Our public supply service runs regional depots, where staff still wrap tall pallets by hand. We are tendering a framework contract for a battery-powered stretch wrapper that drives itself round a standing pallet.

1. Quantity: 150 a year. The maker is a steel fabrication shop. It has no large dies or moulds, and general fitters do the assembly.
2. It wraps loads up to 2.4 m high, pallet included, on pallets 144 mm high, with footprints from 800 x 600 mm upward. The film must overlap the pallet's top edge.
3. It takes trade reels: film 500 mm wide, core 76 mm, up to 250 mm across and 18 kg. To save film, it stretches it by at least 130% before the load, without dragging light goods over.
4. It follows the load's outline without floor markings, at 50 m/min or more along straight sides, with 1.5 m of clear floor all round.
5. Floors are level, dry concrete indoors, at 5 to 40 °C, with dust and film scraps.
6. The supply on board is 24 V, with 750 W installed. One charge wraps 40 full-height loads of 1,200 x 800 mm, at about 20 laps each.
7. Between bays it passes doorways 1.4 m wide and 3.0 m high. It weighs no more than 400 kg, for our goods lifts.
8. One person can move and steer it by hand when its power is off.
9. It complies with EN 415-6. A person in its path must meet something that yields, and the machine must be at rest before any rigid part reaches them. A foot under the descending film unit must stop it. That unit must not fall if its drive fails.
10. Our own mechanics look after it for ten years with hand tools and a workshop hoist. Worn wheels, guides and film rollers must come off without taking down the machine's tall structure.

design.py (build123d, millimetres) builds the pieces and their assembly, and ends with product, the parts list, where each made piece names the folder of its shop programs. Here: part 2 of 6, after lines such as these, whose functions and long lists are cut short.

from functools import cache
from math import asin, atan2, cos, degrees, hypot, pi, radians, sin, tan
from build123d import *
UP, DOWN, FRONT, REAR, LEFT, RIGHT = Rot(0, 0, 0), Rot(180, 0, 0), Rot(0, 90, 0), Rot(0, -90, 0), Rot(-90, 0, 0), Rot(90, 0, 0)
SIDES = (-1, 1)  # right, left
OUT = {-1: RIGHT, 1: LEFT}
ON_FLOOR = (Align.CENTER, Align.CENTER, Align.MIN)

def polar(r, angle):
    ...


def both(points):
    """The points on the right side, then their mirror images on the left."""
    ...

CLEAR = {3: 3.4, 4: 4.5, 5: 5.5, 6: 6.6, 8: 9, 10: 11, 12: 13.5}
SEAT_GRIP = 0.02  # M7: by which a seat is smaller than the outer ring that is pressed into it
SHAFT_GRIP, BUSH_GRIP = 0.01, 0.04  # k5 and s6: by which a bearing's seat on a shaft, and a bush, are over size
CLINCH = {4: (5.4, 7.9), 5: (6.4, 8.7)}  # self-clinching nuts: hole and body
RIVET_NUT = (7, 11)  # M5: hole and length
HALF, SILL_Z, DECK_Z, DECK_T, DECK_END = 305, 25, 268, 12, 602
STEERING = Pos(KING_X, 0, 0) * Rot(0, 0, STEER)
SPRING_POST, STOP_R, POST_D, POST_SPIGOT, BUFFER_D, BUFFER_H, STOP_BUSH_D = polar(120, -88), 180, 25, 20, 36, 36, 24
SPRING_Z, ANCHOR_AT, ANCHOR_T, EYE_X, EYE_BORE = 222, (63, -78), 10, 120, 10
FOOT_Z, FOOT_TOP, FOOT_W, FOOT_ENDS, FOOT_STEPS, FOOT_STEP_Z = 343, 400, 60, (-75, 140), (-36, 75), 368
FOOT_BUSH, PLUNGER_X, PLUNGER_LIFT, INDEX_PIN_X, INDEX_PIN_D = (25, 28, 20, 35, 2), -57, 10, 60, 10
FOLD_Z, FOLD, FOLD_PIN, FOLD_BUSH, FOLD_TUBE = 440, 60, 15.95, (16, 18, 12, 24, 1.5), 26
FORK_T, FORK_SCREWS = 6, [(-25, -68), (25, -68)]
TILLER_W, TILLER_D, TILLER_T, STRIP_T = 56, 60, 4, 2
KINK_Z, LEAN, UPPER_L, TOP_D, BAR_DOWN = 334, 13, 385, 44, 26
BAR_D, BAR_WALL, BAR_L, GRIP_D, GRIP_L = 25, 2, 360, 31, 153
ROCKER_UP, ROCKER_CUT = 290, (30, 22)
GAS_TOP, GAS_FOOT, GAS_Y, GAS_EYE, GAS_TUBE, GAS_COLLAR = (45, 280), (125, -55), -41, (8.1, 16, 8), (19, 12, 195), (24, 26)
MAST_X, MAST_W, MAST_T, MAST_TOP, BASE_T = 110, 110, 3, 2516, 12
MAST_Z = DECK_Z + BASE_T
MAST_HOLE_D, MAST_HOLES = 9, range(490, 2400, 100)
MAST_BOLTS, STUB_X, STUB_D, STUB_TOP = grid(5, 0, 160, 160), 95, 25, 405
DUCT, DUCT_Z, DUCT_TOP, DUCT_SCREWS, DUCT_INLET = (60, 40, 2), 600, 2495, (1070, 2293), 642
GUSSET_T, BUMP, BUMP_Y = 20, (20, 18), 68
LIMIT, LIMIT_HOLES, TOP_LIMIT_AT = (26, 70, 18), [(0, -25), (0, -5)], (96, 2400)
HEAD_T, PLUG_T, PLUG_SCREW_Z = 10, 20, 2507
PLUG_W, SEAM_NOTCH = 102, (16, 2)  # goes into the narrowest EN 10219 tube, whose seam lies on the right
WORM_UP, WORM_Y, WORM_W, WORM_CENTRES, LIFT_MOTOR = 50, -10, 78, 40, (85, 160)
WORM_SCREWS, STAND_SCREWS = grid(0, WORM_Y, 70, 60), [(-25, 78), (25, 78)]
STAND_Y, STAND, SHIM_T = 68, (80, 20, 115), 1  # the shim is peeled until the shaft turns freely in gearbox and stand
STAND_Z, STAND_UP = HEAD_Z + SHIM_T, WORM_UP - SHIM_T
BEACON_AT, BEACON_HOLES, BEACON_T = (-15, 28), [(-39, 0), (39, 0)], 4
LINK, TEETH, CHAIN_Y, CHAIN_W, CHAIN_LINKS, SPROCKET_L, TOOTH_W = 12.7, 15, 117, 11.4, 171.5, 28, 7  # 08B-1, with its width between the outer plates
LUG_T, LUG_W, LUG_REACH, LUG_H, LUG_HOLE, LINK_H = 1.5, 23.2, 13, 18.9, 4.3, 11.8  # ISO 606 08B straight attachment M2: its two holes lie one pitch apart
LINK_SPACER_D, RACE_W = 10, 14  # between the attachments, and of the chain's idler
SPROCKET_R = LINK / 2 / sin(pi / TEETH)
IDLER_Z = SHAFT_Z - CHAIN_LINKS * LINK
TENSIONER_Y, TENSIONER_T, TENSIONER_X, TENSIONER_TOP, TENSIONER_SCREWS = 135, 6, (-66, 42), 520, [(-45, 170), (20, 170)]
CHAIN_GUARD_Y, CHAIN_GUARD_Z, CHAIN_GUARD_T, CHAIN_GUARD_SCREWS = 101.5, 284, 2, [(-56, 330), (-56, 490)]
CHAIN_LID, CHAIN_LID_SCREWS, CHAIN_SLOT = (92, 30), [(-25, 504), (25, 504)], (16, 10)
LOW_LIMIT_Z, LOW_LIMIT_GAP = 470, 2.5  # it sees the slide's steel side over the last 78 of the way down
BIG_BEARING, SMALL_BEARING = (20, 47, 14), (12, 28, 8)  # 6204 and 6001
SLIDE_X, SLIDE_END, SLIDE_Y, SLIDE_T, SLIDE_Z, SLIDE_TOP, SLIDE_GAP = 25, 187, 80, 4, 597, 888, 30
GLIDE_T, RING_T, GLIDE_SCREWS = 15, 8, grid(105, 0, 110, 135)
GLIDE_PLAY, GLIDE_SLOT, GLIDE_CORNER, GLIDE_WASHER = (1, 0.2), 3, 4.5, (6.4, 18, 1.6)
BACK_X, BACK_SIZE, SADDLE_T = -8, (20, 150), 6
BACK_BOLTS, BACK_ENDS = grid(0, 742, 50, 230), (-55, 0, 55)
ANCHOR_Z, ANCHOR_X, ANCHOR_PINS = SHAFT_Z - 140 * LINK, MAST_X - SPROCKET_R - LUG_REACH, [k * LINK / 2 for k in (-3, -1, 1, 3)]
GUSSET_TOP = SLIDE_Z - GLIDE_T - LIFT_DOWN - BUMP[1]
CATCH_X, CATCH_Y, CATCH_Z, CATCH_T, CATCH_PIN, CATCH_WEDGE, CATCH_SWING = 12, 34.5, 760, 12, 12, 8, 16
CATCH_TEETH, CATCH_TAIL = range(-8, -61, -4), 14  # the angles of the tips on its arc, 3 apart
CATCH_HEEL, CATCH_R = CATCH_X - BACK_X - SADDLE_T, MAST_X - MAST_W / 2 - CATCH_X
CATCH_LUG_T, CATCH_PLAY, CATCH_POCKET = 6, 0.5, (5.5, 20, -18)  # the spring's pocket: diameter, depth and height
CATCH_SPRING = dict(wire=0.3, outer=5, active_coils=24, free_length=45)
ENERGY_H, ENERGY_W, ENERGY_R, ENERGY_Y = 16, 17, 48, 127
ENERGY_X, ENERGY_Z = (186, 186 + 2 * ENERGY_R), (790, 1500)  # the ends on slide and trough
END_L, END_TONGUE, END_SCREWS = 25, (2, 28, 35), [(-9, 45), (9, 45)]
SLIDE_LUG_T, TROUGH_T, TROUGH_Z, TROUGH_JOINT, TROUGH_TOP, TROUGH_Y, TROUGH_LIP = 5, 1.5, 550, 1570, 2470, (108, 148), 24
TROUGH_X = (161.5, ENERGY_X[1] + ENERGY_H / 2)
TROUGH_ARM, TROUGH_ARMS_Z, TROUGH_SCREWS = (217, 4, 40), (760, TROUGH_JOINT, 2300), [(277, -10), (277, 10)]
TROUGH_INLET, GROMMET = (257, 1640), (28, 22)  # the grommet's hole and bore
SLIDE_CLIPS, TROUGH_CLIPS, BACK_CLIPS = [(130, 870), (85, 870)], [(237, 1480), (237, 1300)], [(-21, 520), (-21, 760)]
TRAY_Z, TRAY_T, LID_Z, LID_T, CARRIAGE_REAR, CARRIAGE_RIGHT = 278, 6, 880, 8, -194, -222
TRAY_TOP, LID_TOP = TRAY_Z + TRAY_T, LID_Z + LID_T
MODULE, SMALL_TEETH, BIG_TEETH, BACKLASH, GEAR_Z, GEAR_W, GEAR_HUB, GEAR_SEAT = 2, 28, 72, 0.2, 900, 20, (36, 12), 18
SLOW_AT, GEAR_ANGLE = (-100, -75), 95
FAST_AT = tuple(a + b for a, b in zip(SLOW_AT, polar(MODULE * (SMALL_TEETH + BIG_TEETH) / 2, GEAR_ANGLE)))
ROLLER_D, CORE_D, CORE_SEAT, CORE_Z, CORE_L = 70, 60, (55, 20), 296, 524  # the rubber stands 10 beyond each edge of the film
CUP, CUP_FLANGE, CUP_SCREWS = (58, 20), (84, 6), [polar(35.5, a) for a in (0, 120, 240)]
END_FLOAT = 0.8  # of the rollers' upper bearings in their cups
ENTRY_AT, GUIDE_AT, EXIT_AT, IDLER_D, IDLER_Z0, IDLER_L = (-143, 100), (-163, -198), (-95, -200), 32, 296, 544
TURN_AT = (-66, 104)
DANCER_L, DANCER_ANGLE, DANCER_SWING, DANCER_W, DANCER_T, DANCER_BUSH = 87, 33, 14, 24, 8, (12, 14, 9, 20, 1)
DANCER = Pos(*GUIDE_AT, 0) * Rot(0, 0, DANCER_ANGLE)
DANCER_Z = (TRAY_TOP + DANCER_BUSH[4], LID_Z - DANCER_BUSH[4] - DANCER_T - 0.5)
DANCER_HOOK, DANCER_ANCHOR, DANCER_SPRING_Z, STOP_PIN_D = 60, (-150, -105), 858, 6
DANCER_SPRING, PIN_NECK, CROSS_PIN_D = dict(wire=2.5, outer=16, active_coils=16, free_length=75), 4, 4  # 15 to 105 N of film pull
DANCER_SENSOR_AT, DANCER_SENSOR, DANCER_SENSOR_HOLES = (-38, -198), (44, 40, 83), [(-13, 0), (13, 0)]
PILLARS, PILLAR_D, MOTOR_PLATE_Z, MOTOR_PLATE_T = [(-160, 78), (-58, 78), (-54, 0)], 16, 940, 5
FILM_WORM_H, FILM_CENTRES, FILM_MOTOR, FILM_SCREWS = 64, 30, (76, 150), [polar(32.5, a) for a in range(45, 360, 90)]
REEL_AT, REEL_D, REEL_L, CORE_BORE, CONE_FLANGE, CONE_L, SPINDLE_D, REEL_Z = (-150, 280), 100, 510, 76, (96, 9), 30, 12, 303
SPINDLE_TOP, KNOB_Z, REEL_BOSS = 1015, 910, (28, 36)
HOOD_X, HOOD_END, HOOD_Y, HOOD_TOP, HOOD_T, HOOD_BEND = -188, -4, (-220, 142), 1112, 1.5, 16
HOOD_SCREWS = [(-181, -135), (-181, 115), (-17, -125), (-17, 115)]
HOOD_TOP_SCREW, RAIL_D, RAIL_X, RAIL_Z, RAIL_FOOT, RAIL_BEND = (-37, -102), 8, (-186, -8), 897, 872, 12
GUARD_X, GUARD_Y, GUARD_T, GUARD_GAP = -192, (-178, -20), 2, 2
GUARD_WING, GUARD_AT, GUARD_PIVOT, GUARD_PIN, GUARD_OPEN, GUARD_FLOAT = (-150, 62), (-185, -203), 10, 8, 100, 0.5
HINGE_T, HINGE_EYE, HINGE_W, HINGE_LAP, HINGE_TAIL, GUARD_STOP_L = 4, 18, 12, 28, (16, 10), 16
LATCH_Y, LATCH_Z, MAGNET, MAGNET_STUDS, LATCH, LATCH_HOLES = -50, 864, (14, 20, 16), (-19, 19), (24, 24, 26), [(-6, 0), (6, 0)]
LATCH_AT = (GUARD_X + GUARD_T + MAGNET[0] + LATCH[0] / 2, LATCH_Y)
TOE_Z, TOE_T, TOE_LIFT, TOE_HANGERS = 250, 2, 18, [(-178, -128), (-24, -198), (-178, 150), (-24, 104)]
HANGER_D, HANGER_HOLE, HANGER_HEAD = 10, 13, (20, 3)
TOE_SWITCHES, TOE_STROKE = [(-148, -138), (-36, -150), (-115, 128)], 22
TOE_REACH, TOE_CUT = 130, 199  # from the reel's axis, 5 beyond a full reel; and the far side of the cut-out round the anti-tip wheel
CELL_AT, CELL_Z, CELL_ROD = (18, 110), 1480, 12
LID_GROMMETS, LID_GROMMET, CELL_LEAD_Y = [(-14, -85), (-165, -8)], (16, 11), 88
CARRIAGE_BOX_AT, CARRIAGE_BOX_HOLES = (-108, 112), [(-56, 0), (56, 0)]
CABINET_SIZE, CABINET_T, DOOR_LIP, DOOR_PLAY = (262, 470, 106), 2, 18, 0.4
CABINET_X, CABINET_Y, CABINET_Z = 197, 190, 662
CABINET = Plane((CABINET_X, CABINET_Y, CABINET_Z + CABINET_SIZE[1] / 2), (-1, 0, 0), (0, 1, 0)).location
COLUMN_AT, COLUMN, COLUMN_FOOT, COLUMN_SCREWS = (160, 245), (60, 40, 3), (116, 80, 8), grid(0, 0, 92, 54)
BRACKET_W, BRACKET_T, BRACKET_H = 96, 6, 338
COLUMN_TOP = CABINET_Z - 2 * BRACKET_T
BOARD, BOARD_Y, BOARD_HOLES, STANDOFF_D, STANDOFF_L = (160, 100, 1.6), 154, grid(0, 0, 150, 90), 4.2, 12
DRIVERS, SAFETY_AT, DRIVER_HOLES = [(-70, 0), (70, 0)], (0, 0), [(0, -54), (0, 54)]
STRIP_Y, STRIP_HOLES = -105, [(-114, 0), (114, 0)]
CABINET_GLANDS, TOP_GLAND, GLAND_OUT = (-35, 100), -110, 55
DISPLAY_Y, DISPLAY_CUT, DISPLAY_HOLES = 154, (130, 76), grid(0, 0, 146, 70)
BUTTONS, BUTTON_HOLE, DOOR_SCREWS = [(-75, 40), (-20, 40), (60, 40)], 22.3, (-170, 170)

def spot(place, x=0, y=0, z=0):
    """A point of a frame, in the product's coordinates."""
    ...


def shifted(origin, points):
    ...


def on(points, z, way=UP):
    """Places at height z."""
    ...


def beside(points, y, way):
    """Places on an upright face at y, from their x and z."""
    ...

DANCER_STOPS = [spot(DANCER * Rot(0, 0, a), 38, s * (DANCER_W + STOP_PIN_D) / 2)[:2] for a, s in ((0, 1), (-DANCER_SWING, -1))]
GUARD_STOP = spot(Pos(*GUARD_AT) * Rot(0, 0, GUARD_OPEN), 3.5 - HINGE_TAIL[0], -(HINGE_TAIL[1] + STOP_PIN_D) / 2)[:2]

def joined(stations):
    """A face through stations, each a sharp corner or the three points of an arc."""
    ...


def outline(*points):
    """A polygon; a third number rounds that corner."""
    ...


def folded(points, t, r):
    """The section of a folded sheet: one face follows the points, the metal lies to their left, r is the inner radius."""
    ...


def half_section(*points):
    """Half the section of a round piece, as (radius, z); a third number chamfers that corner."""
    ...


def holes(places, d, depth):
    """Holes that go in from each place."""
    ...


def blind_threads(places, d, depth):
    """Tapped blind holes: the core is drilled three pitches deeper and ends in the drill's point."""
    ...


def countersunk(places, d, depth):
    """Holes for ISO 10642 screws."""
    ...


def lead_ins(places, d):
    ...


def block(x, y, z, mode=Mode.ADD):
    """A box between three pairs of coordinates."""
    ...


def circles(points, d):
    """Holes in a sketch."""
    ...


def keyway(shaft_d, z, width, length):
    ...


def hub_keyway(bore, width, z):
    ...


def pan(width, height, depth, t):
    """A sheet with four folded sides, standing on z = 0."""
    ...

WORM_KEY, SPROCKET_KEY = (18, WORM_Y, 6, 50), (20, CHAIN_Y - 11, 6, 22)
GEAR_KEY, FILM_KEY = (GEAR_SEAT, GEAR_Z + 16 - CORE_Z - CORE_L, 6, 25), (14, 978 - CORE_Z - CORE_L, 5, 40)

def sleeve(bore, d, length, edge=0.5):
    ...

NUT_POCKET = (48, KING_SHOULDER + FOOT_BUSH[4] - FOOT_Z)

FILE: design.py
def make_tiller_foot():
    y, top, step = (-FOOT_W / 2, FOOT_W / 2), FOOT_TOP - FOOT_Z, FOOT_STEP_Z - FOOT_Z
    with BuildPart() as foot:
        block(FOOT_ENDS, y, (0, top))
        block((FOOT_ENDS[0], FOOT_STEPS[0]), y, (step, top), Mode.SUBTRACT)
        block((FOOT_STEPS[1], FOOT_ENDS[1]), y, (0, step), Mode.SUBTRACT)
        holes([DOWN], FOOT_BUSH[1], top)
        holes([DOWN], *NUT_POCKET)
        lead_ins([Pos(0, 0, NUT_POCKET[1]) * DOWN, Pos(0, 0, top)], FOOT_BUSH[1])
        holes(on([(PLUNGER_X, 0)], step), 16, step)
        holes(on([(INDEX_PIN_X, 0)], top), INDEX_PIN_D, top)
        with Locations((0, 0, FOLD_Z - FOOT_Z)):
            holes(beside(FORK_SCREWS, y[0], RIGHT), 8, FOOT_W)
            blind_threads(beside([GAS_FOOT], y[0], RIGHT), 8, 16)
    return foot.part


def make_tiller_fork():
    low = FORK_SCREWS[0][1] - 16
    with BuildPart() as fork:
        with BuildSketch():
            add(outline((-40, low, 4), (40, low, 4), (40, -50, 20), (18, 22, 20), (-18, 22, 20), (-40, -50, 20)))
            circles([(0, 0)], FOLD_BUSH[0] + 0.2)
            circles(FORK_SCREWS, CLEAR[8])
        extrude(amount=FORK_T)
    return fork.part


FOLD_GRIP = FOOT_W + 2 * FORK_T + 0.7


def make_fold_pin():
    r, clip = FOLD_PIN / 2, 1.35
    with BuildPart() as pin:
        revolve(half_section((0, -4), (11, -4, 1), (11, 0), (r, 0), (r, FOLD_GRIP), (6, FOLD_GRIP), (6, FOLD_GRIP + clip), (r, FOLD_GRIP + clip), (r, FOLD_GRIP + 5, 1), (0, FOLD_GRIP + 5)))
    return pin.part


def upper(along, across):
    """A point (x, z) of the tiller's leaning part."""
    return spot(Pos(0, 0, KINK_Z) * Rot(0, LEAN, 0), across, 0, along)[::2]


KINK_RISE = TILLER_D / 2 * tan(radians(LEAN / 2))
REAR_LINE = [(-TILLER_D / 2, 0), (-TILLER_D / 2, KINK_Z + KINK_RISE), upper(UPPER_L, -TOP_D / 2)]
FRONT_LINE = [(TILLER_D / 2, 60), (TILLER_D / 2, KINK_Z - KINK_RISE), upper(UPPER_L, TOP_D / 2)]
BAR_AT = upper(UPPER_L - BAR_DOWN, 0)
ROCKER = Pos(FRONT_LINE[1][0], 0, FRONT_LINE[1][1]) * Rot(0, degrees(atan2(FRONT_LINE[2][0] - FRONT_LINE[1][0], FRONT_LINE[2][1] - FRONT_LINE[1][1])), 0) * Pos(0, 0, ROCKER_UP) * FRONT


def make_tiller_side():
    drop, (ear_x, ear_z), front = FOLD_Z - FOOT_TOP, GAS_TOP, TILLER_D / 2
    toe = [spot(Rot(0, 0, FOLD), x, -drop)[:2] for x in (4, 28)]  # meets the foot when folded down
    with BuildPart() as side:
        with BuildSketch():
            add(outline((-front, -drop, 2), (-4, -drop), *toe, (*FRONT_LINE[0], 20), (front, ear_z - 32, 10), (ear_x + 13, ear_z - 10, 10), (ear_x + 13, ear_z + 10, 10),
                        (front, ear_z + 32, 10), FRONT_LINE[1], (*FRONT_LINE[2], 2), (*REAR_LINE[2], 2 * STRIP_T), REAR_LINE[1]))
            circles([(0, 0)], FOLD_TUBE + 0.3)
            circles([BAR_AT], BAR_D + 0.3)
            circles([GAS_TOP], 8)
        extrude(amount=TILLER_T)
    return side.part


def make_tiller_back():
    with BuildPart() as back:
        extrude(Plane.XZ * folded([upper(UPPER_L, TOP_D / 2 - STRIP_T - 0.3), *REAR_LINE[::-1]], STRIP_T, STRIP_T), TILLER_W / 2 - TILLER_T, both=True)
    return back.part


def make_tiller_front():
    with BuildPart() as front:
        extrude(Plane.XZ * folded(FRONT_LINE, STRIP_T, STRIP_T), TILLER_W / 2 - TILLER_T, both=True)
        with Locations(ROCKER):
            Box(*ROCKER_CUT, 4 * STRIP_T, mode=Mode.SUBTRACT)
    return front.part


def make_fold_tube():
    return sleeve(FOLD_BUSH[1], FOLD_TUBE, TILLER_W)


def tube(d, bore, length):
    with BuildPart() as pipe:
        with BuildSketch():
            Circle(d / 2)
            circles([(0, 0)], bore)
        extrude(amount=length)
    return pipe.part


def make_handle_bar():
    return tube(BAR_D, BAR_D - 2 * BAR_WALL, BAR_L)


# ---------------------------------------------------------------- mast and lift

def hollow_bar(width, depth, wall, length):
    with BuildPart() as bar:
        with BuildSketch():
            RectangleRounded(width, depth, 2 * wall)
            RectangleRounded(width - 2 * wall, depth - 2 * wall, wall, mode=Mode.SUBTRACT)
        extrude(amount=length)
    return bar.part


def make_mast():
    half = MAST_W / 2
    with BuildPart() as mast:
        add(hollow_bar(MAST_W, MAST_W, MAST_T, MAST_TOP - MAST_Z))
        with Locations((0, 0, -MAST_Z)):
            holes([Pos(-half, 0, z) * REAR for z in MAST_HOLES], MAST_HOLE_D, MAST_T)
            holes([Pos(-half, 0, PLUG_SCREW_Z) * REAR, Pos(half, 0, PLUG_SCREW_Z) * FRONT], CLEAR[8], MAST_T)
    return mast.part


def make_mast_base():
    with BuildPart() as base:
        with BuildSketch():
            add(outline((-95, -100, 12), (STUB_X + 25, -100, 12), (STUB_X + 25, 100, 12), (-95, 100, 12)))
            circles(MAST_BOLTS, CLEAR[12])
            circles([(0, 0)], 70)
            circles([(STUB_X, 0)], STUB_D + 0.4)
        extrude(amount=BASE_T)
    return base.part


def make_mast_gusset():
    half, top = MAST_W / 2, GUSSET_TOP - MAST_Z
    with BuildPart() as gusset:
        with BuildSketch():
            add(outline((half + 8, 0), (98, 0), (98, 25, 10), (BUMP_Y + 16, top, 3), (half, top), (half, 8)))
        extrude(amount=GUSSET_T)
        blind_threads([Pos(BUMP_Y, top, GUSSET_T / 2) * LEFT], 6, 12)
    return gusset.part


STUB_L, STUB_THREAD = STUB_TOP - DECK_Z - 2, 14


def make_socket_stub():
    r, bore = STUB_D / 2, 18.5 / 2
    with BuildPart() as stub:
        revolve(half_section((bore, 0), (r, 0, 0.5), (r, STUB_L, 0.5), (10, STUB_L), (10, STUB_L - STUB_THREAD), (bore, STUB_L - STUB_THREAD)))
    return stub.part


DUCT_X = MAST_W / 2 + DUCT[0] / 2
DUCT_SCREW_X, DUCT_GROMMET, LEAD_GROMMET = 101, (20, 10.6), (10, 6)  # a grommet's hole and bore
DUCT_THREADS = beside([*((DUCT_SCREW_X, z) for z in DUCT_SCREWS), *shifted(TOP_LIMIT_AT, LIMIT_HOLES)], -DUCT[1] / 2, RIGHT)
DUCT_MOUTH = Pos(DUCT_X + DUCT[0] / 2, 0, DUCT_INLET) * FRONT
LEAD_MOUTH = Pos(TOP_LIMIT_AT[0], -DUCT[1] / 2, TOP_LIMIT_AT[1] - 65) * RIGHT


def make_cable_duct():
    t = DUCT[2]
    with BuildPart() as duct:
        add(hollow_bar(*DUCT, DUCT_TOP - DUCT_Z))
        with Locations((-DUCT_X, 0, -DUCT_Z)):
            holes(DUCT_THREADS, RIVET_NUT[0], t)
            holes([LEAD_MOUTH], LEAD_GROMMET[0], t)
            holes([DUCT_MOUTH], DUCT_GROMMET[0], t)
    return duct.part


TROUGH_FACE = TROUGH_Y[0] - TROUGH_T
TROUGH_HOLES = [(x, arm + z) for arm in TROUGH_ARMS_Z for x, z in TROUGH_SCREWS]
ENERGY_ENDS = [Pos(ENERGY_X[0] - ENERGY_H / 2, ENERGY_Y, ENERGY_Z[0]), Pos(TROUGH_X[1], ENERGY_Y, ENERGY_Z[1]) * Rot(0, 0, 180)]


def end_screws(end, out):
    return [end * Pos(out, y, z) * FRONT for y, z in END_SCREWS]


def make_trough_arm():
    x, t, height = TROUGH_ARM
    with BuildPart() as arm:
        extrude(folded([(TROUGH_X[1] - 1, TROUGH_FACE), (x, TROUGH_FACE), (x, DUCT[1] / 2)], t, t), height / 2, both=True)
        holes(beside(TROUGH_SCREWS, TROUGH_FACE, LEFT), CLEAR[5], t)
    return arm.part


def trough(low, top):
    """Its rear flange keeps the energy chain from the lift chain, and its lip holds the standing strand."""
    (rear, front), (lip, back), t = TROUGH_X, TROUGH_Y, TROUGH_T
    extrude(folded([(rear, lip + 4), (rear, back), (front, back), (front, lip), (front - TROUGH_LIP, lip)], t, t), top - low)
    holes(beside([(x, z - low) for x, z in TROUGH_HOLES if low < z < top], lip, LEFT), CLINCH[5][0], t)


def make_cable_trough():
    with BuildPart() as lower:
        trough(TROUGH_Z, TROUGH_JOINT)
        with Locations((0, 0, -TROUGH_Z)):
            holes(beside(TROUGH_CLIPS, TROUGH_Y[1], RIGHT), CLINCH[5][0], TROUGH_T)
            holes(end_screws(ENERGY_ENDS[1], 0), CLINCH[4][0], TROUGH_T)
    return lower.part


def make_upper_trough():
    with BuildPart() as upper_length:
        trough(TROUGH_JOINT, TROUGH_TOP)
        with Locations((0, 0, -TROUGH_JOINT)):
            holes(beside([TROUGH_INLET], TROUGH_Y[1], RIGHT), GROMMET[0], TROUGH_T)
    return upper_length.part


def make_mast_plug():
    """Lies against the mast's rear and left wall."""
    wall = MAST_W / 2 - MAST_T
    free = PLUG_W - wall
    with BuildPart() as plug:
        with BuildSketch():
            add(outline((-wall, -free, 5), (free, -free, 5), (free, wall, 5), (-wall, wall, 5)))
            with Locations((0, -free)):
                Rectangle(SEAM_NOTCH[0], 2 * SEAM_NOTCH[1], mode=Mode.SUBTRACT)
            circles(WORM_SCREWS, CLEAR[6])
        extrude(amount=PLUG_T)
        z = PLUG_SCREW_Z - MAST_TOP + PLUG_T
        blind_threads([Pos(-wall, 0, z) * REAR, Pos(free, 0, z) * FRONT], 8, 16)
    return plug.part


def make_head_plate():
    with BuildPart() as head:
        with BuildSketch():
            add(outline((-65, -SLIDE_Y, 8), (MAST_W / 2 + 4, -SLIDE_Y, 8), (MAST_W / 2 + 4, 104, 8), (-65, 104, 8)))
            circles(WORM_SCREWS, CLEAR[6])
            circles(STAND_SCREWS, CLEAR[8])
            circles(both([(0, BUMP_Y)]), 6)
        extrude(amount=HEAD_T)
    return head.part


SPROCKET_Y = CHAIN_Y + TOOTH_W / 2 - SPROCKET_L
LIFT_BEARING_Y = STAND_Y + STAND[1] - BIG_BEARING[2]
LIFT_ENDS = (WORM_Y - WORM_W / 2 + 0.5, SPROCKET_Y + SPROCKET_L - 0.5)


def make_lift_shaft():
    worm, seat, collar, face = WORM_KEY[0] / 2 - 0.01, (BIG_BEARING[0] + SHAFT_GRIP) / 2, 12.5, WORM_Y + WORM_W / 2
    with BuildPart() as shaft:
        revolve(half_section((0, LIFT_ENDS[0]), (worm, LIFT_ENDS[0], 1), (worm, face), (collar, face, 0.5), (collar, LIFT_BEARING_Y, 0.5), (seat, LIFT_BEARING_Y),
                             (seat, LIFT_ENDS[1], 1), (0, LIFT_ENDS[1])))
        keyway(*WORM_KEY)
        keyway(*SPROCKET_KEY)
        blind_threads([Pos(0, 0, LIFT_ENDS[0]) * DOWN, Pos(0, 0, LIFT_ENDS[1])], 6, 16)
    return shaft.part


def make_shaft_spacer():
    return sleeve(BIG_BEARING[0] + 0.2, 27, SPROCKET_Y - STAND_Y - STAND[1])


STAND_LIP, STAND_SEAT = 38, BIG_BEARING[1] + 0.02  # H7: the outer ring stands still, and may slide


def make_bearing_stand():
    width, t, height = STAND
    with BuildPart() as stand:
        block((-width / 2, width / 2), (0, t), (0, height))
        holes(beside([(0, STAND_UP)], t, LEFT), STAND_LIP, t)
        holes(beside([(0, STAND_UP)], t, LEFT), STAND_SEAT, BIG_BEARING[2])
        lead_ins(beside([(0, STAND_UP)], t, LEFT), STAND_SEAT)
        feet = [(x, y - STAND_Y) for x, y in STAND_SCREWS]
        blind_threads(on(feet, 0, DOWN), 8, 18)
        blind_threads(on(feet, height), 5, 12)
    return stand.part


def make_beacon_plate():
    x, y = BEACON_AT
    with BuildPart() as plate:
        with BuildSketch():
            add(outline((x - 48, y - 26, 12), (x + 48, y - 26, 12), (STAND[0] / 2, STAND_Y, 5), (STAND[0] / 2, STAND_Y + STAND[1], 4), (-STAND[0] / 2, STAND_Y + STAND[1], 4), (x - 48, y + 20, 12)))
            circles(STAND_SCREWS, CLEAR[5])
            circles(shifted(BEACON_AT, BEACON_HOLES), 4)
        extrude(amount=BEACON_T)
    return plate.part


def make_tensioner():
    t, z, (rear, front) = TENSIONER_T, IDLER_Z - DECK_Z, TENSIONER_X
    with BuildPart() as bracket:
        extrude(Plane.YZ.offset(rear) * folded([(0, TENSIONER_TOP - DECK_Z), (0, 0), (52, 0)], t, 8), front - rear)
        with BuildSketch(Plane.XZ):
            with Locations((0, z)):
                SlotCenterToCenter(26, 12.5, rotation=90)
        extrude(amount=-t, mode=Mode.SUBTRACT)
        holes(on([(x, y - TENSIONER_Y) for x, y in TENSIONER_SCREWS], t), CLEAR[8], t)
        with Locations((0, 0, -DECK_Z)):
            holes(beside(CHAIN_GUARD_SCREWS, t, LEFT), CLEAR[5], t)
            holes(beside([(0, LOW_LIMIT_Z)], t, LEFT), 12, t)
            holes(beside(CHAIN_LID_SCREWS, t, LEFT), 5, t)
    return bracket.part


def make_chain_guard():
    """With the tensioner and the lid it shuts in the lower sprocket."""
    t, y, (rear, side) = CHAIN_GUARD_T, CHAIN_GUARD_Y, TENSIONER_X
    with BuildPart() as guard:
        extrude(folded([(side, TENSIONER_Y - 1), (side, y), (-side, y), (-side, TENSIONER_Y), (rear, TENSIONER_Y)], t, t), TENSIONER_TOP - CHAIN_GUARD_Z)
        with Locations((0, 0, -CHAIN_GUARD_Z)):
            holes(beside(CHAIN_GUARD_SCREWS, TENSIONER_Y, LEFT), CLINCH[5][0], t)
            holes(beside([(0, LOW_LIMIT_Z)], y, LEFT), 15, t)
    return guard.part


def make_chain_lid():
    """Its two slots pass the chain, and no finger."""
    t, (width, leg), (slot, beyond) = CHAIN_GUARD_T, CHAIN_LID, CHAIN_SLOT
    face, top = TENSIONER_Y + TENSIONER_T, TENSIONER_TOP + t
    with BuildPart() as lid:
        extrude(Plane.YZ * folded([(CHAIN_GUARD_Y, top), (face, top), (face, top - leg)], t, t), width / 2, both=True)
        for s in SIDES:
            block((s * SPROCKET_R - slot / 2, s * SPROCKET_R + slot / 2), (CHAIN_GUARD_Y, CHAIN_Y + beyond), (top, top + t), Mode.SUBTRACT)
        holes(beside(CHAIN_LID_SCREWS, face, RIGHT), CLEAR[5], t)
    return lid.part


def make_idler_spacer():
    return sleeve(12.5, 22, TENSIONER_Y - CHAIN_Y - RACE_W / 2)


SLIDE_H = SLIDE_TOP - SLIDE_Z


def slide_side(s, tapped=()):
    with BuildPart() as side:
        path = [(SLIDE_X, s * 50), (SLIDE_X, s * SLIDE_Y), (SLIDE_END, s * SLIDE_Y), (SLIDE_END, s * SLIDE_GAP)]
        extrude(folded(path[::-s], SLIDE_T, SLIDE_T), SLIDE_H)
        if tapped:
            holes(beside([(x, z - SLIDE_Z) for x, z in tapped], s * SLIDE_Y, OUT[s]), 5, SLIDE_T)
    return side.part


def make_right_slide_side():
    return slide_side(-1)


def make_left_slide_side():
    return slide_side(1, SLIDE_CLIPS)


def make_slide_lug():
    """Bears the energy chain's moving end."""
    _, width, height = END_TONGUE
    with BuildPart() as lug:
        with BuildSketch():
            add(outline((SLIDE_Y - ENERGY_Y, END_L), (width / 2, END_L, 3), (width / 2, END_L + height, 3), (SLIDE_Y - ENERGY_Y, END_L + height)))
            circles(END_SCREWS, 4)
        extrude(amount=SLIDE_LUG_T)
    return lug.part


def make_slide_saddle():
    half = 64
    with BuildPart() as saddle:
        extrude(folded([(SLIDE_X, half), (BACK_X, half), (BACK_X, -half), (SLIDE_X, -half)], SADDLE_T, 8), SLIDE_H - 16)
        holes([Pos(BACK_X, y, z - SLIDE_Z - 8) * REAR for y, z in BACK_BOLTS], 6, SADDLE_T)
    return saddle.part


def make_catch_lug():
    with BuildPart() as lug:
        with BuildSketch():
            add(outline((-CATCH_HEEL, -20), (13, -12, 10), (13, 12, 10), (-CATCH_HEEL, 20)))
            circles([(0, 0)], CATCH_PIN)
        extrude(amount=CATCH_LUG_T)
    return lug.part


CATCH_CENTRE = polar(CATCH_R * tan(radians(CATCH_WEDGE)), -90 - CATCH_SWING)
CATCH_TIPS = shifted(CATCH_CENTRE, [polar(CATCH_R, a) for a in CATCH_TEETH])


def catch_cam(face):
    """face: its corners on the mast's side, from below."""
    (d, depth, y), heel, hub = CATCH_POCKET, -CATCH_HEEL, 11
    tail, = shifted(CATCH_TIPS[-1], [polar(CATCH_TAIL, CATCH_TEETH[-1] - 90)])
    with BuildPart() as cam:
        with BuildSketch():
            add(outline((heel, y - 7, 2), (*tail, 1), *face, (CATCH_TIPS[0][0], -4, 3), (6, hub, 10), (-hub, hub, 10), (-hub, y + 11, 4), (heel, y + 7, 2)))
            circles([(0, 0)], CATCH_PIN)
        extrude(amount=CATCH_T)
        with Locations(Pos(heel, y, CATCH_T / 2) * FRONT):
            add(Solid.revolve(half_section((0, 0), (d / 2, 0), (d / 2, depth), (0, depth + 0.3 * d)), 360, Axis.Z), mode=Mode.SUBTRACT)
    return cam.part


def make_catch_cam():
    """Its teeth are square steps, whose short flanks look down."""
    tips = CATCH_TIPS[::-1]
    return catch_cam([tips[0], *(point for (x, _), tip in zip(tips, tips[1:]) for point in ((x, tip[1]), tip))])


CATCH_GRIP = CATCH_T + 2 * (CATCH_PLAY + CATCH_LUG_T)


def make_catch_pin():
    r, clip = CATCH_PIN / 2 - 0.15, CATCH_GRIP + 0.3
    with BuildPart() as pin:
        revolve(half_section((0, -3), (9, -3, 0.5), (9, 0), (r, 0), *grooved(r, clip), (r, clip + 4.5, 1), (0, clip + 4.5)))
    return pin.part


def make_catch_spring():
    return tube(CATCH_SPRING["outer"], CATCH_SPRING["outer"] - 2 * CATCH_SPRING["wire"], CATCH_POCKET[1])


def open_frame(inset, play, r, inner_r, gap):
    """The outline that goes round the mast and leaves the duct free."""
    x0, x1, y, (w, side) = SLIDE_X + inset, SLIDE_END - inset, SLIDE_Y - inset, (MAST_W / 2 + p for p in play)
    half = [(x0, -y, r), (x1, -y, r), (x1, -gap, 2), (MAST_X + w, -gap, 2), (MAST_X + w, -side, inner_r), (MAST_X - w, -side, inner_r)]
    return half + [(x, -y, c) for x, y, c in half[::-1]]


def make_slide_ring():
    with BuildPart() as ring:
        with BuildSketch():
            add(outline(*open_frame(SLIDE_T, (3, 3), 5, 4, SLIDE_GAP)))
            circles(GLIDE_SCREWS, 6)
        extrude(amount=RING_T)
    return ring.part


def glide_half(s):
    """Outline and screws of half a glide plate: split behind the mast, each half comes out sideways when it is worn"""
    half = open_frame(0, GLIDE_PLAY, 2 * SLIDE_T, GLIDE_CORNER, SLIDE_GAP - 2)[:6]
    points = [(half[0][0], -GLIDE_SLOT / 2, 0), *half, (half[-1][0], -GLIDE_SLOT / 2, 0)]
    return outline(*((x, -s * y, r) for x, y, r in points)), [(x, y) for x, y in GLIDE_SCREWS if y * s > 0]


def glide(s):
    shape, screws = glide_half(s)
    with BuildPart() as plate:
        with BuildSketch():
            add(shape)
            with Locations(*screws):
                SlotCenterToCenter(GLIDE_SLOT, CLEAR[6], rotation=90, mode=Mode.SUBTRACT)
        extrude(amount=GLIDE_T)
    return plate.part


def make_right_glide():
    return glide(-1)


def make_left_glide():
    return glide(1)


ANCHOR = (15, CHAIN_Y - CHAIN_W / 2 - LUG_T - SLIDE_Y, 60)


def make_chain_anchor():
    """Takes two ISO 606 08B attachments M2, and stands clear of the chain's pins."""
    with BuildPart() as anchor:
        Box(*ANCHOR)
        blind_threads(beside([(0, z) for z in ANCHOR_PINS], ANCHOR[1] / 2, LEFT), 4, 13)
    return anchor.part


def make_link_spacer():
    return sleeve(CLEAR[4], LINK_SPACER_D, CHAIN_W)


# ---------------------------------------------------------------- film carriage

BACK_SCREWS = [(BACK_X - BACK_SIZE[0] / 2, y) for y in BACK_ENDS]
IDLERS = [ENTRY_AT, TURN_AT, EXIT_AT]  # on shafts that tie tray and lid together
CUP_POINTS = [*shifted(FAST_AT, CUP_SCREWS), *shifted(SLOW_AT, CUP_SCREWS)]
SENSOR_SCREWS = [*shifted(DANCER_SENSOR_AT, DANCER_SENSOR_HOLES), *shifted(LATCH_AT, LATCH_HOLES)]

def make_carriage_back():
    length = LID_Z - TRAY_TOP
    with BuildPart() as back:
        Box(*BACK_SIZE, length, align=ON_FLOOR)
        holes([Pos(-BACK_SIZE[0] / 2, y, z - TRAY_TOP) * REAR for y, z in BACK_BOLTS], CLEAR[6], BACK_SIZE[0])
        ends = [(0, y) for y in BACK_ENDS]
        blind_threads(on(ends, 0, DOWN) + on(ends, length), 8, 22)
        blind_threads(beside([(x - BACK_SCREWS[0][0], z - TRAY_TOP) for x, z in BACK_CLIPS], -BACK_SIZE[1] / 2, RIGHT), 5, 10)
    return back.part


def shared_holes():
    circles([FAST_AT, SLOW_AT], CUP[0] + 0.2)
    circles(CUP_POINTS, CLEAR[5])
    circles(IDLERS, CLEAR[6])
    circles(BACK_SCREWS, CLEAR[8])
    circles([GUIDE_AT], DANCER_BUSH[1])
    circles([GUARD_AT], GUARD_PIN)


def make_carriage_tray():
    x, y = REEL_AT
    with BuildPart() as tray:
        with BuildSketch():
            add(outline((CARRIAGE_REAR, CARRIAGE_RIGHT, 15), (BACK_X, CARRIAGE_RIGHT, 15), (BACK_X, 122, 10), (x + 48, 122, 20), (x + 48, y + 46, 45), (CARRIAGE_REAR, y + 46, 45)))
            shared_holes()
            circles([REEL_AT], CLEAR[6])
            circles(TOE_HANGERS, HANGER_HOLE)
            circles(TOE_SWITCHES, 12)
            circles([*DANCER_STOPS, GUARD_STOP], STOP_PIN_D)
        extrude(amount=TRAY_T)
    return tray.part


def make_carriage_lid():
    (x, y), (cell_x, cell_y) = REEL_AT, CELL_AT
    with BuildPart() as lid:
        with BuildSketch():
            add(outline((CARRIAGE_REAR, CARRIAGE_RIGHT, 6), (0, CARRIAGE_RIGHT, 6), (0, cell_y - 16, 4), (cell_x + 16, cell_y - 16, 10), (cell_x + 16, cell_y + 16, 10), (0, HOOD_Y[1] + 4, 6),
                        (-70, HOOD_Y[1] + 4, 30), (x + 26, y + 26, 24), (x - 30, y + 26, 24), (CARRIAGE_REAR, 195, 40)))
            shared_holes()
            circles([REEL_AT], 20.3)
            circles([*HOOD_SCREWS, *SENSOR_SCREWS], CLEAR[5])
            circles(PILLARS, 8)
            circles([CELL_AT], CLEAR[CELL_ROD])
            circles([*DANCER_STOPS, DANCER_ANCHOR], STOP_PIN_D)
            circles(LID_GROMMETS, LID_GROMMET[0])
        extrude(amount=LID_T)
    return lid.part


def make_lid_rail():
    rear, front = RAIL_X
    with BuildPart() as rail:
        with BuildLine(Plane.XZ):
            FilletPolyline((rear, RAIL_FOOT), (rear, RAIL_Z), (front, RAIL_Z), (front, RAIL_FOOT), radius=RAIL_BEND)
        with BuildSketch(Plane.XY.offset(RAIL_FOOT)):
            with Locations((rear, 0)):
                Circle(RAIL_D / 2)
        sweep()
    return rail.part


def make_bearing_cup():
    (d, length), (flange_d, flange_t), seat = CUP, CUP_FLANGE, (BIG_BEARING[1] + 0.02) / 2  # H7: the outer ring stands still, and may slide
    with BuildPart() as cup:
        revolve(half_section((seat, flange_t, 0.5), (flange_d / 2, flange_t, 0.5), (flange_d / 2, 0, 0.5), (d / 2, 0), (d / 2, flange_t - length, 1), (seat - 4, flange_t - length),
                             (seat - 4, flange_t - BIG_BEARING[2]), (seat, flange_t - BIG_BEARING[2])))
        holes(on(CUP_SCREWS, 0, DOWN), 5, flange_t)
    return cup.part


TUBE_WALL = 4  # of the rollers


def bored_tube(d, length, seat, depth):
    r, inner = d / 2, d / 2 - TUBE_WALL
    with BuildPart() as pipe:
        revolve(half_section((seat / 2, 0, 0.4), (r, 0), (r, length), (seat / 2, length, 0.4), (seat / 2, length - depth), (inner, length - depth), (inner, depth), (seat / 2, depth)))
    return pipe.part


def make_roller_core():
    return bored_tube(CORE_D, CORE_L, CORE_SEAT[0], CORE_SEAT[1] + 1)


ROLLER_L, GLUE_GAP = CORE_L - 4, 0.1


def make_roller_rubber():
    """Vulcanised onto its core."""
    return tube(ROLLER_D, CORE_D, ROLLER_L)


def journal(steps, keys=()):
    """A roller's end, bonded into its core up to z = 0; steps: diameter and end of each part beyond the collar."""
    plug, collar = (CORE_SEAT[0] - GLUE_GAP) / 2, 4
    points, z = [(0, -CORE_SEAT[1]), (plug, -CORE_SEAT[1], 1), (plug, 0), (CORE_D / 2, 0), (CORE_D / 2, collar, 1)], collar
    for d, end in steps:
        points += [(d / 2, z), (d / 2, end, 0.5)]
        z = end
    with BuildPart() as stub:
        revolve(half_section(*points, (0, z)))
        for key in keys:
            keyway(*key)
    return stub.part


CORE_TOP = CORE_Z + CORE_L
LOW_BEARING_TOP, TOP_BEARING_Z = TRAY_TOP + CUP_FLANGE[1], LID_Z - CUP_FLANGE[1] - END_FLOAT
UPPER_STEPS = [(26, TOP_BEARING_Z - CORE_TOP), (BIG_BEARING[0] + SHAFT_GRIP, GEAR_Z - CORE_TOP), (GEAR_SEAT - 0.02, GEAR_Z + GEAR_W + GEAR_HUB[1] - CORE_TOP)]
WORM_Z = MOTOR_PLATE_Z + MOTOR_PLATE_T


def make_lower_journal():
    return journal([(26, CORE_Z - LOW_BEARING_TOP), (BIG_BEARING[0] + SHAFT_GRIP, CORE_Z - LOW_BEARING_TOP + BIG_BEARING[2])])


def make_slow_journal():
    return journal(UPPER_STEPS, [GEAR_KEY])


def make_fast_journal():
    return journal(UPPER_STEPS + [(FILM_KEY[0] - 0.02, WORM_Z + FILM_WORM_H - 4 - CORE_TOP)], [GEAR_KEY, FILM_KEY])


def gear(teeth):
    """An involute spur gear of 20 degrees with a hub; a tooth points along +x."""
    pitch = MODULE * teeth / 2
    base, tip, root = pitch * cos(radians(20)), pitch + MODULE, pitch - 1.25 * MODULE
    involute = lambda r: degrees((max(r * r / base / base - 1, 0)) ** 0.5 - atan2(max(r * r - base * base, 0) ** 0.5, base))
    half = lambda r: degrees((pi * MODULE - 2 * BACKLASH) / 4 / pitch) + involute(pitch) - involute(r)
    start = max(base, root + 0.4 * MODULE)
    flank = [(r, half(r)) for r in (start, (start + tip) / 2, tip)]
    foot = (root, min(half(start) + degrees(0.2 * MODULE / root), 170 / teeth))
    stations = []
    for k in range(teeth):
        at = lambda points, s: tuple(Vector(polar(r, 360 * k / teeth + s * a)) for r, a in points)
        stations += [at([foot], -1), at(flank, -1), at(flank[::-1], 1), at([foot], 1)]
    with BuildPart() as wheel:
        extrude(joined(stations), GEAR_W)
        top = GEAR_W + GEAR_HUB[1]
        revolve(half_section((0, GEAR_W), (GEAR_HUB[0] / 2, GEAR_W), (GEAR_HUB[0] / 2, top, 0.5), (0, top)))
        holes([DOWN], GEAR_SEAT, top)
        hub_keyway(GEAR_SEAT, GEAR_KEY[2], (0, top))
        holes([Pos(-GEAR_HUB[0] / 2, 0, GEAR_W + GEAR_HUB[1] / 2) * REAR], 6, GEAR_HUB[0] / 2)
    return wheel.part


def make_fast_gear():
    return gear(SMALL_TEETH)


def make_slow_gear():
    return gear(BIG_TEETH)


def make_motor_pillar():
    return sleeve(8.5, PILLAR_D, MOTOR_PLATE_Z - LID_TOP)


def make_motor_plate():
    (rear, _), _, (front, right) = PILLARS
    left = CARRIAGE_BOX_AT[1] + 26
    with BuildPart() as plate:
        with BuildSketch():
            add(outline((rear - 11, right - 14, 12), (front + 10, right - 14, 10), (front + 10, left, 4), (rear - 11, left, 4)))
            circles(PILLARS, CLEAR[8])
            circles([FAST_AT], 36)
            circles(shifted(FAST_AT, FILM_SCREWS), CLEAR[6])
            circles(shifted(CARRIAGE_BOX_AT, CARRIAGE_BOX_HOLES), 4)
        extrude(amount=MOTOR_PLATE_T)
    return plate.part


def make_idler_tube():
    return bored_tube(IDLER_D, IDLER_L, SMALL_BEARING[1] - SEAT_GRIP, SMALL_BEARING[2])


IDLER_MID = 15


def stepped_bar(low, top):
    """Its seats are js5 and free of zinc. Only the bearings' outer rings, which turn, are pressed in; they keep the inner ones at its shoulders."""
    r, mid, a, b = SMALL_BEARING[0] / 2, IDLER_MID / 2, IDLER_Z0 + SMALL_BEARING[2] - low, IDLER_Z0 + IDLER_L - SMALL_BEARING[2] - low
    with BuildPart() as bar:
        revolve(half_section((0, 0), (r, 0, 0.5), (r, a), (mid, a), (mid, b), (r, b), (r, top - low, 0.5), (0, top - low)))
    return bar.part


def idler_shaft(low, top):
    with BuildPart() as shaft:
        add(stepped_bar(low, top))
        blind_threads([DOWN, Pos(0, 0, top - low)], 6, 16)
    return shaft.part


def make_idler_shaft():
    return idler_shaft(TRAY_TOP, LID_Z)


def make_dancer_shaft():
    return idler_shaft(DANCER_Z[0] + DANCER_T, DANCER_Z[1])


CROSS_PINS_Z = [z + DANCER_T / 2 for z in DANCER_Z]


def make_dancer_pivot():
    """Turns in tray and lid, keeps both arms in line, and bears the guide roller."""
    with BuildPart() as shaft:
        add(stepped_bar(TRAY_Z, LID_TOP))
        holes(beside([(0, z - TRAY_Z) for z in CROSS_PINS_Z], SMALL_BEARING[0] / 2, LEFT), CROSS_PIN_D, SMALL_BEARING[0])
    return shaft.part


def make_dancer_arm():
    with BuildPart() as arm:
        with BuildSketch():
            SlotCenterPoint(((DANCER_L + 12) / 2, 0), (0, 0), DANCER_W)
            circles([(0, 0)], DANCER_BUSH[0])
            circles([(DANCER_HOOK, 0)], STOP_PIN_D)
        extrude(amount=DANCER_T)
        holes([Pos(0, DANCER_W / 2, DANCER_T / 2) * LEFT], CROSS_PIN_D, DANCER_W)
        countersunk(on([(DANCER_L, 0)], DANCER_T), 6, DANCER_T)
    return arm.part


CLIP_GROOVE = (8, 1.05)  # DIN 6799 8


def grooved(r, z):
    return [(r, z), (CLIP_GROOVE[0] / 2, z), (CLIP_GROOVE[0] / 2, z + CLIP_GROOVE[1]), (r, z + CLIP_GROOVE[1])]


STUB_COLLAR = REEL_Z - CONE_FLANGE[1] - TRAY_TOP
STUB_CLIP = STUB_COLLAR + CONE_L + 0.3


def make_reel_stub():
    clip = STUB_CLIP
    with BuildPart() as stub:
        revolve(half_section((0, 0), (20, 0, 0.5), (20, STUB_COLLAR, 0.5), (SPINDLE_D / 2, STUB_COLLAR), *grooved(SPINDLE_D / 2, clip), (SPINDLE_D / 2, clip + 5, 1), (0, clip + 5)))
        blind_threads([DOWN], 6, 16)
    return stub.part


def make_reel_cone():
    """Fits the 76 core of a film reel."""
    (d, t), bore = CONE_FLANGE, SPINDLE_D / 2 + 0.1
    with BuildPart() as cone:
        revolve(half_section((bore, 0), (d / 2, 0, 2), (d / 2, t), (CORE_BORE / 2 - 0.25, t), (CORE_BORE / 2 - 0.25, t + 10), (CORE_BORE / 2 - 8, CONE_L), (bore, CONE_L)))
    return cone.part


SPINDLE_Z = REEL_Z + REEL_L + CONE_FLANGE[1] - CONE_L - 6
SPINDLE_CLIP = 6 - CLIP_GROOVE[1]


def make_reel_spindle():
    """The upper cone turns and slides on it; the clip lifts the cone for a change of reel."""
    r, top = SPINDLE_D / 2, SPINDLE_TOP - SPINDLE_Z
    with BuildPart() as spindle:
        revolve(half_section((0, 0), (r, 0, 1), *grooved(r, SPINDLE_CLIP), (r, top, 0.5), (0, top)))
        blind_threads(on([(0, 0)], top), 6, 14)
    return spindle.part


def make_spindle_boss():
    (d, h), bore = REEL_BOSS, SPINDLE_D / 2 + 0.1
    with BuildPart() as boss:
        revolve(half_section((bore, 1 - LID_T), (10, 1 - LID_T, 0.5), (10, 0), (d / 2, 0), (d / 2, h, 1), (bore, h)))
        holes([Pos(-d / 2, 0, KNOB_Z - LID_TOP) * REAR], 8, d / 2)
    return boss.part


HOOD_H = HOOD_TOP - LID_TOP
HOOD_LIGHTS = [(-200, -112), (-98, 128)]  # the two smoked windows, from y to y
LIGHT_Z, SIGHT, PANE_T = (1042, 1100), (-108, 28, 918, 1016), 2


def make_hood_shell():
    right, left = HOOD_Y
    with BuildPart() as shell:
        extrude(Plane.YZ * folded([(left, 0), (left, HOOD_H), (right, HOOD_H), (right, 0)], HOOD_T, HOOD_BEND), HOOD_END - HOOD_X - HOOD_T)
        holes(on(shifted((-HOOD_X, 0), [HOOD_TOP_SCREW]), HOOD_H), CLINCH[5][0], HOOD_T)
    return shell.part


def hood_wall(points, x, s, screws):
    """One end of the hood: its outer face lies at x, its feet point the way of s."""
    t = HOOD_T
    extrude(Plane.YZ.offset(min(x, x + s * t)) * outline(*points), t)
    for screw_x, y in screws:
        extrude(Plane.XZ.offset(-y) * folded([(x, 20), (x, 0), (screw_x + s * 9, 0)][::s], t, t), 14, both=True)
    holes(on(screws, t), CLINCH[5][0], t)


def make_hood_rear():
    (right, left), r, lift, x = HOOD_Y, HOOD_BEND + HOOD_T, 4, HOOD_X - HOOD_T
    y0, y1, z0, z1 = SIGHT
    with BuildPart() as wall:
        wing, wing_z = 192, 1032 - LID_TOP
        hood_wall([(right, lift), (wing, lift, 3), (wing, wing_z, 3), (left, wing_z), (left, HOOD_H, r), (right, HOOD_H, r)], x, 1, HOOD_SCREWS[:2])
        with BuildSketch(Plane((x, 0, -LID_TOP), (0, 1, 0), (1, 0, 0))):
            add(outline((y0, z0, 8), (y1, z0, 8), (y1, z1, 36), (y0, z1, 36)))
            for a, b in HOOD_LIGHTS:
                add(outline((a, LIGHT_Z[0], 6), (b, LIGHT_Z[0], 6), (b, LIGHT_Z[1], 6), (a, LIGHT_Z[1], 6)))
        extrude(amount=HOOD_T, mode=Mode.SUBTRACT)
    return wall.part


def make_hood_front():
    (right, left), r, lift = HOOD_Y, HOOD_BEND + HOOD_T, 4
    with BuildPart() as wall:
        notch = [(CELL_LEAD_Y - 9, lift), (CELL_LEAD_Y - 9, 26, 6), (CELL_LEAD_Y + 7, 26, 6), (CELL_LEAD_Y + 7, lift)]
        hood_wall([(right, lift), *notch, (left, lift), (left, HOOD_H, r), (right, HOOD_H, r)], HOOD_END, -1, HOOD_SCREWS[2:])
    return wall.part


def pane(y, z, lap):
    with BuildPart() as glass:
        with BuildSketch():
            RectangleRounded(y[1] - y[0] + 2 * lap, z[1] - z[0] + 2 * lap, 10)
        extrude(amount=PANE_T)
    return glass.part


SMOKED = (HOOD_LIGHTS[0][0], HOOD_LIGHTS[1][1]), LIGHT_Z


def make_smoked_pane():
    return pane(*SMOKED, 6)


def make_clear_pane():
    return pane(SIGHT[:2], SIGHT[2:], 8)


GUARD_Z, GUARD_TOP = TRAY_TOP + GUARD_GAP, LID_Z - GUARD_GAP - GUARD_FLOAT
MAGNET_STUD_PLACES = [Pos(GUARD_X, LATCH_Y + y, LATCH_Z) * FRONT for y in MAGNET_STUDS]


def make_roller_guard():
    """A door over both rubber rollers."""
    t, (right, left) = GUARD_T, GUARD_Y
    with BuildPart() as guard:
        extrude(folded([GUARD_WING, (GUARD_X, left), (GUARD_X, right)], t, t), GUARD_TOP - GUARD_Z)
        with Locations((0, 0, -GUARD_Z)):
            holes([place * DOWN for place in MAGNET_STUD_PLACES], 5, t)  # for flush studs
    return guard.part


def make_guard_hinge():
    """Welded to the door's inside; the lower one's tail meets a pin when the door stands open."""
    face, end, (tail, tail_w) = GUARD_X + GUARD_T - GUARD_AT[0], GUARD_Y[0] + HINGE_LAP - GUARD_AT[1], HINGE_TAIL
    with BuildPart() as hinge:
        with BuildSketch():
            Circle(HINGE_EYE / 2)
            add(outline((face, 0), (face + HINGE_W, 0), (face + HINGE_W, end, 8), (face, end)))
            add(outline((0, -tail_w / 2), (0, tail_w / 2), (-tail, tail_w / 2, 2), (-tail, -tail_w / 2, 2)))
            circles([(0, 0)], GUARD_PIVOT + 0.3)
        extrude(amount=HINGE_T)
    return hinge.part


def make_guard_pivot():
    r, pin, top = GUARD_PIVOT / 2, GUARD_PIN / 2 - 0.1, GUARD_GAP + HINGE_T + 3
    with BuildPart() as stub:
        revolve(half_section((0, -TRAY_T), (pin, -TRAY_T, 0.5), (pin, 0), (r, 0), (r, top, 0.5), (0, top)))
    return stub.part


def make_toe_guard():
    (x, y), r = REEL_AT, TOE_REACH
    with BuildPart() as guard:
        with BuildSketch():
            add(outline((CARRIAGE_REAR + 4, CARRIAGE_RIGHT + 8, 15), (BACK_X - 2, CARRIAGE_RIGHT + 8, 15), (BACK_X - 2, 116, 10), (x + 44, 116, 20), (x + 44, TOE_CUT, 10),
                        (x + r, TOE_CUT, 40), (x + r, y + r, 125), (x - r, y + r, 125), (x - r, y - r, 70), (CARRIAGE_REAR + 4, y - r, 15)))
            circles(TOE_HANGERS, CLEAR[5])
        extrude(amount=TOE_T)
    return guard.part


def make_toe_hanger():
    r, (head_d, head_t), length = HANGER_D / 2, HANGER_HEAD, TRAY_TOP - TOE_Z - TOE_T
    with BuildPart() as hanger:
        revolve(half_section((0, 0), (r, 0, 0.5), (r, length), (head_d / 2, length), (head_d / 2, length + head_t, 0.5), (0, length + head_t)))
        blind_threads([DOWN], 5, 10)
    return hanger.part


CELL_FOOT, CELL_THREAD = LID_Z - 13, 38
CELL_ROD_L = CELL_Z + 25 - CELL_FOOT


def make_photocell_rod():
    with BuildPart() as rod:
        revolve(half_section((0, 0), (CELL_ROD / 2, 0, 0.5), (CELL_ROD / 2, CELL_ROD_L, 0.5), (0, CELL_ROD_L)))
    return rod.part


# ---------------------------------------------------------------- control cabinet

def make_column():
    return hollow_bar(*COLUMN, COLUMN_TOP - DECK_Z - COLUMN_FOOT[2])


def make_column_foot():
    with BuildPart() as foot:
        with BuildSketch():
            RectangleRounded(*COLUMN_FOOT[:2], 8)
            circles(COLUMN_SCREWS, CLEAR[8])
            circles([(0, 0)], 16)
        extrude(amount=COLUMN_FOOT[2])
    return foot.part


DRIVER_SCREWS = [p for at in (*DRIVERS, SAFETY_AT) for p in shifted(at, DRIVER_HOLES)] + shifted((0, STRIP_Y), STRIP_HOLES)
DOOR_SCREW_Z = CABINET_SIZE[2] - 9
CABINET_ENTRIES = beside([(x, GLAND_OUT) for x in CABINET_GLANDS], -CABINET_SIZE[1] / 2, RIGHT) + beside([(TOP_GLAND, GLAND_OUT)], CABINET_SIZE[1] / 2, LEFT)


def make_cabinet_bracket():
    """Stands on the column and backs the cabinet up to its buttons; four holes clear the nuts there."""
    t, back = BRACKET_T, CABINET_Y - COLUMN_AT[1] - BRACKET_T
    with BuildPart() as bracket:
        extrude(Plane.YZ * folded([(back, BRACKET_H), (back, 0), (COLUMN[1] / 2 + 8, 0)], t, t), BRACKET_W / 2, both=True)
        with Locations((-COLUMN_AT[0], -COLUMN_AT[1], -COLUMN_TOP)):
            holes([CABINET * place for place in on(shifted(DRIVERS[1], DRIVER_HOLES) + shifted(SAFETY_AT, DRIVER_HOLES), 0)], 12, t)
    return bracket.part


def door_screws(out):
    return [Pos(s * (CABINET_SIZE[0] / 2 + out), y, DOOR_SCREW_Z) * (FRONT if s > 0 else REAR) for s in SIDES for y in DOOR_SCREWS]


def make_cabinet():
    t = CABINET_T
    with BuildPart() as cabinet:
        pan(*CABINET_SIZE, t)
        holes(on(shifted((0, BOARD_Y), BOARD_HOLES), t), STANDOFF_D, t)
        holes(on(DRIVER_SCREWS, t) + door_screws(0), CLINCH[4][0], t)
        holes(CABINET_ENTRIES, 20.5, t)
    return cabinet.part


DOOR_OUT = CABINET_T + DOOR_PLAY
DOOR_Z = CABINET_SIZE[2] + 2 * CABINET_T
DOOR = Pos(0, 0, DOOR_Z) * Rot(0, 180, 0)


def make_cabinet_door():
    t = CABINET_T
    with BuildPart() as door:
        pan(CABINET_SIZE[0] + 2 * DOOR_OUT, CABINET_SIZE[1] + 2 * DOOR_OUT, DOOR_LIP + t, t)
        with Locations((0, DISPLAY_Y)):
            Box(*DISPLAY_CUT, 2 * t, mode=Mode.SUBTRACT)
        holes(on(shifted((0, DISPLAY_Y), DISPLAY_HOLES), t), CLINCH[4][0], t)
        holes(on([(-x, y) for x, y in BUTTONS], t), BUTTON_HOLE, t)
        holes([DOOR * place for place in door_screws(DOOR_OUT)], CLEAR[4], t)
    return door.part


def make_logic_board():
    with BuildPart() as board:
        with BuildSketch():
            Rectangle(*BOARD[:2])
            circles(BOARD_HOLES, 3.2)
        extrude(amount=BOARD[2])
    return board.part


# ---------------------------------------------------------------- springs

STEER_HOOKS = Vector(EYE_X, ANCHOR_AT[1], SPRING_Z), Vector(spot(STEERING, *SPRING_POST, SPRING_Z))
DANCER_HOOKS = Vector(*DANCER_ANCHOR, DANCER_SPRING_Z), Vector(spot(DANCER, DANCER_HOOK, 0, DANCER_SPRING_Z))
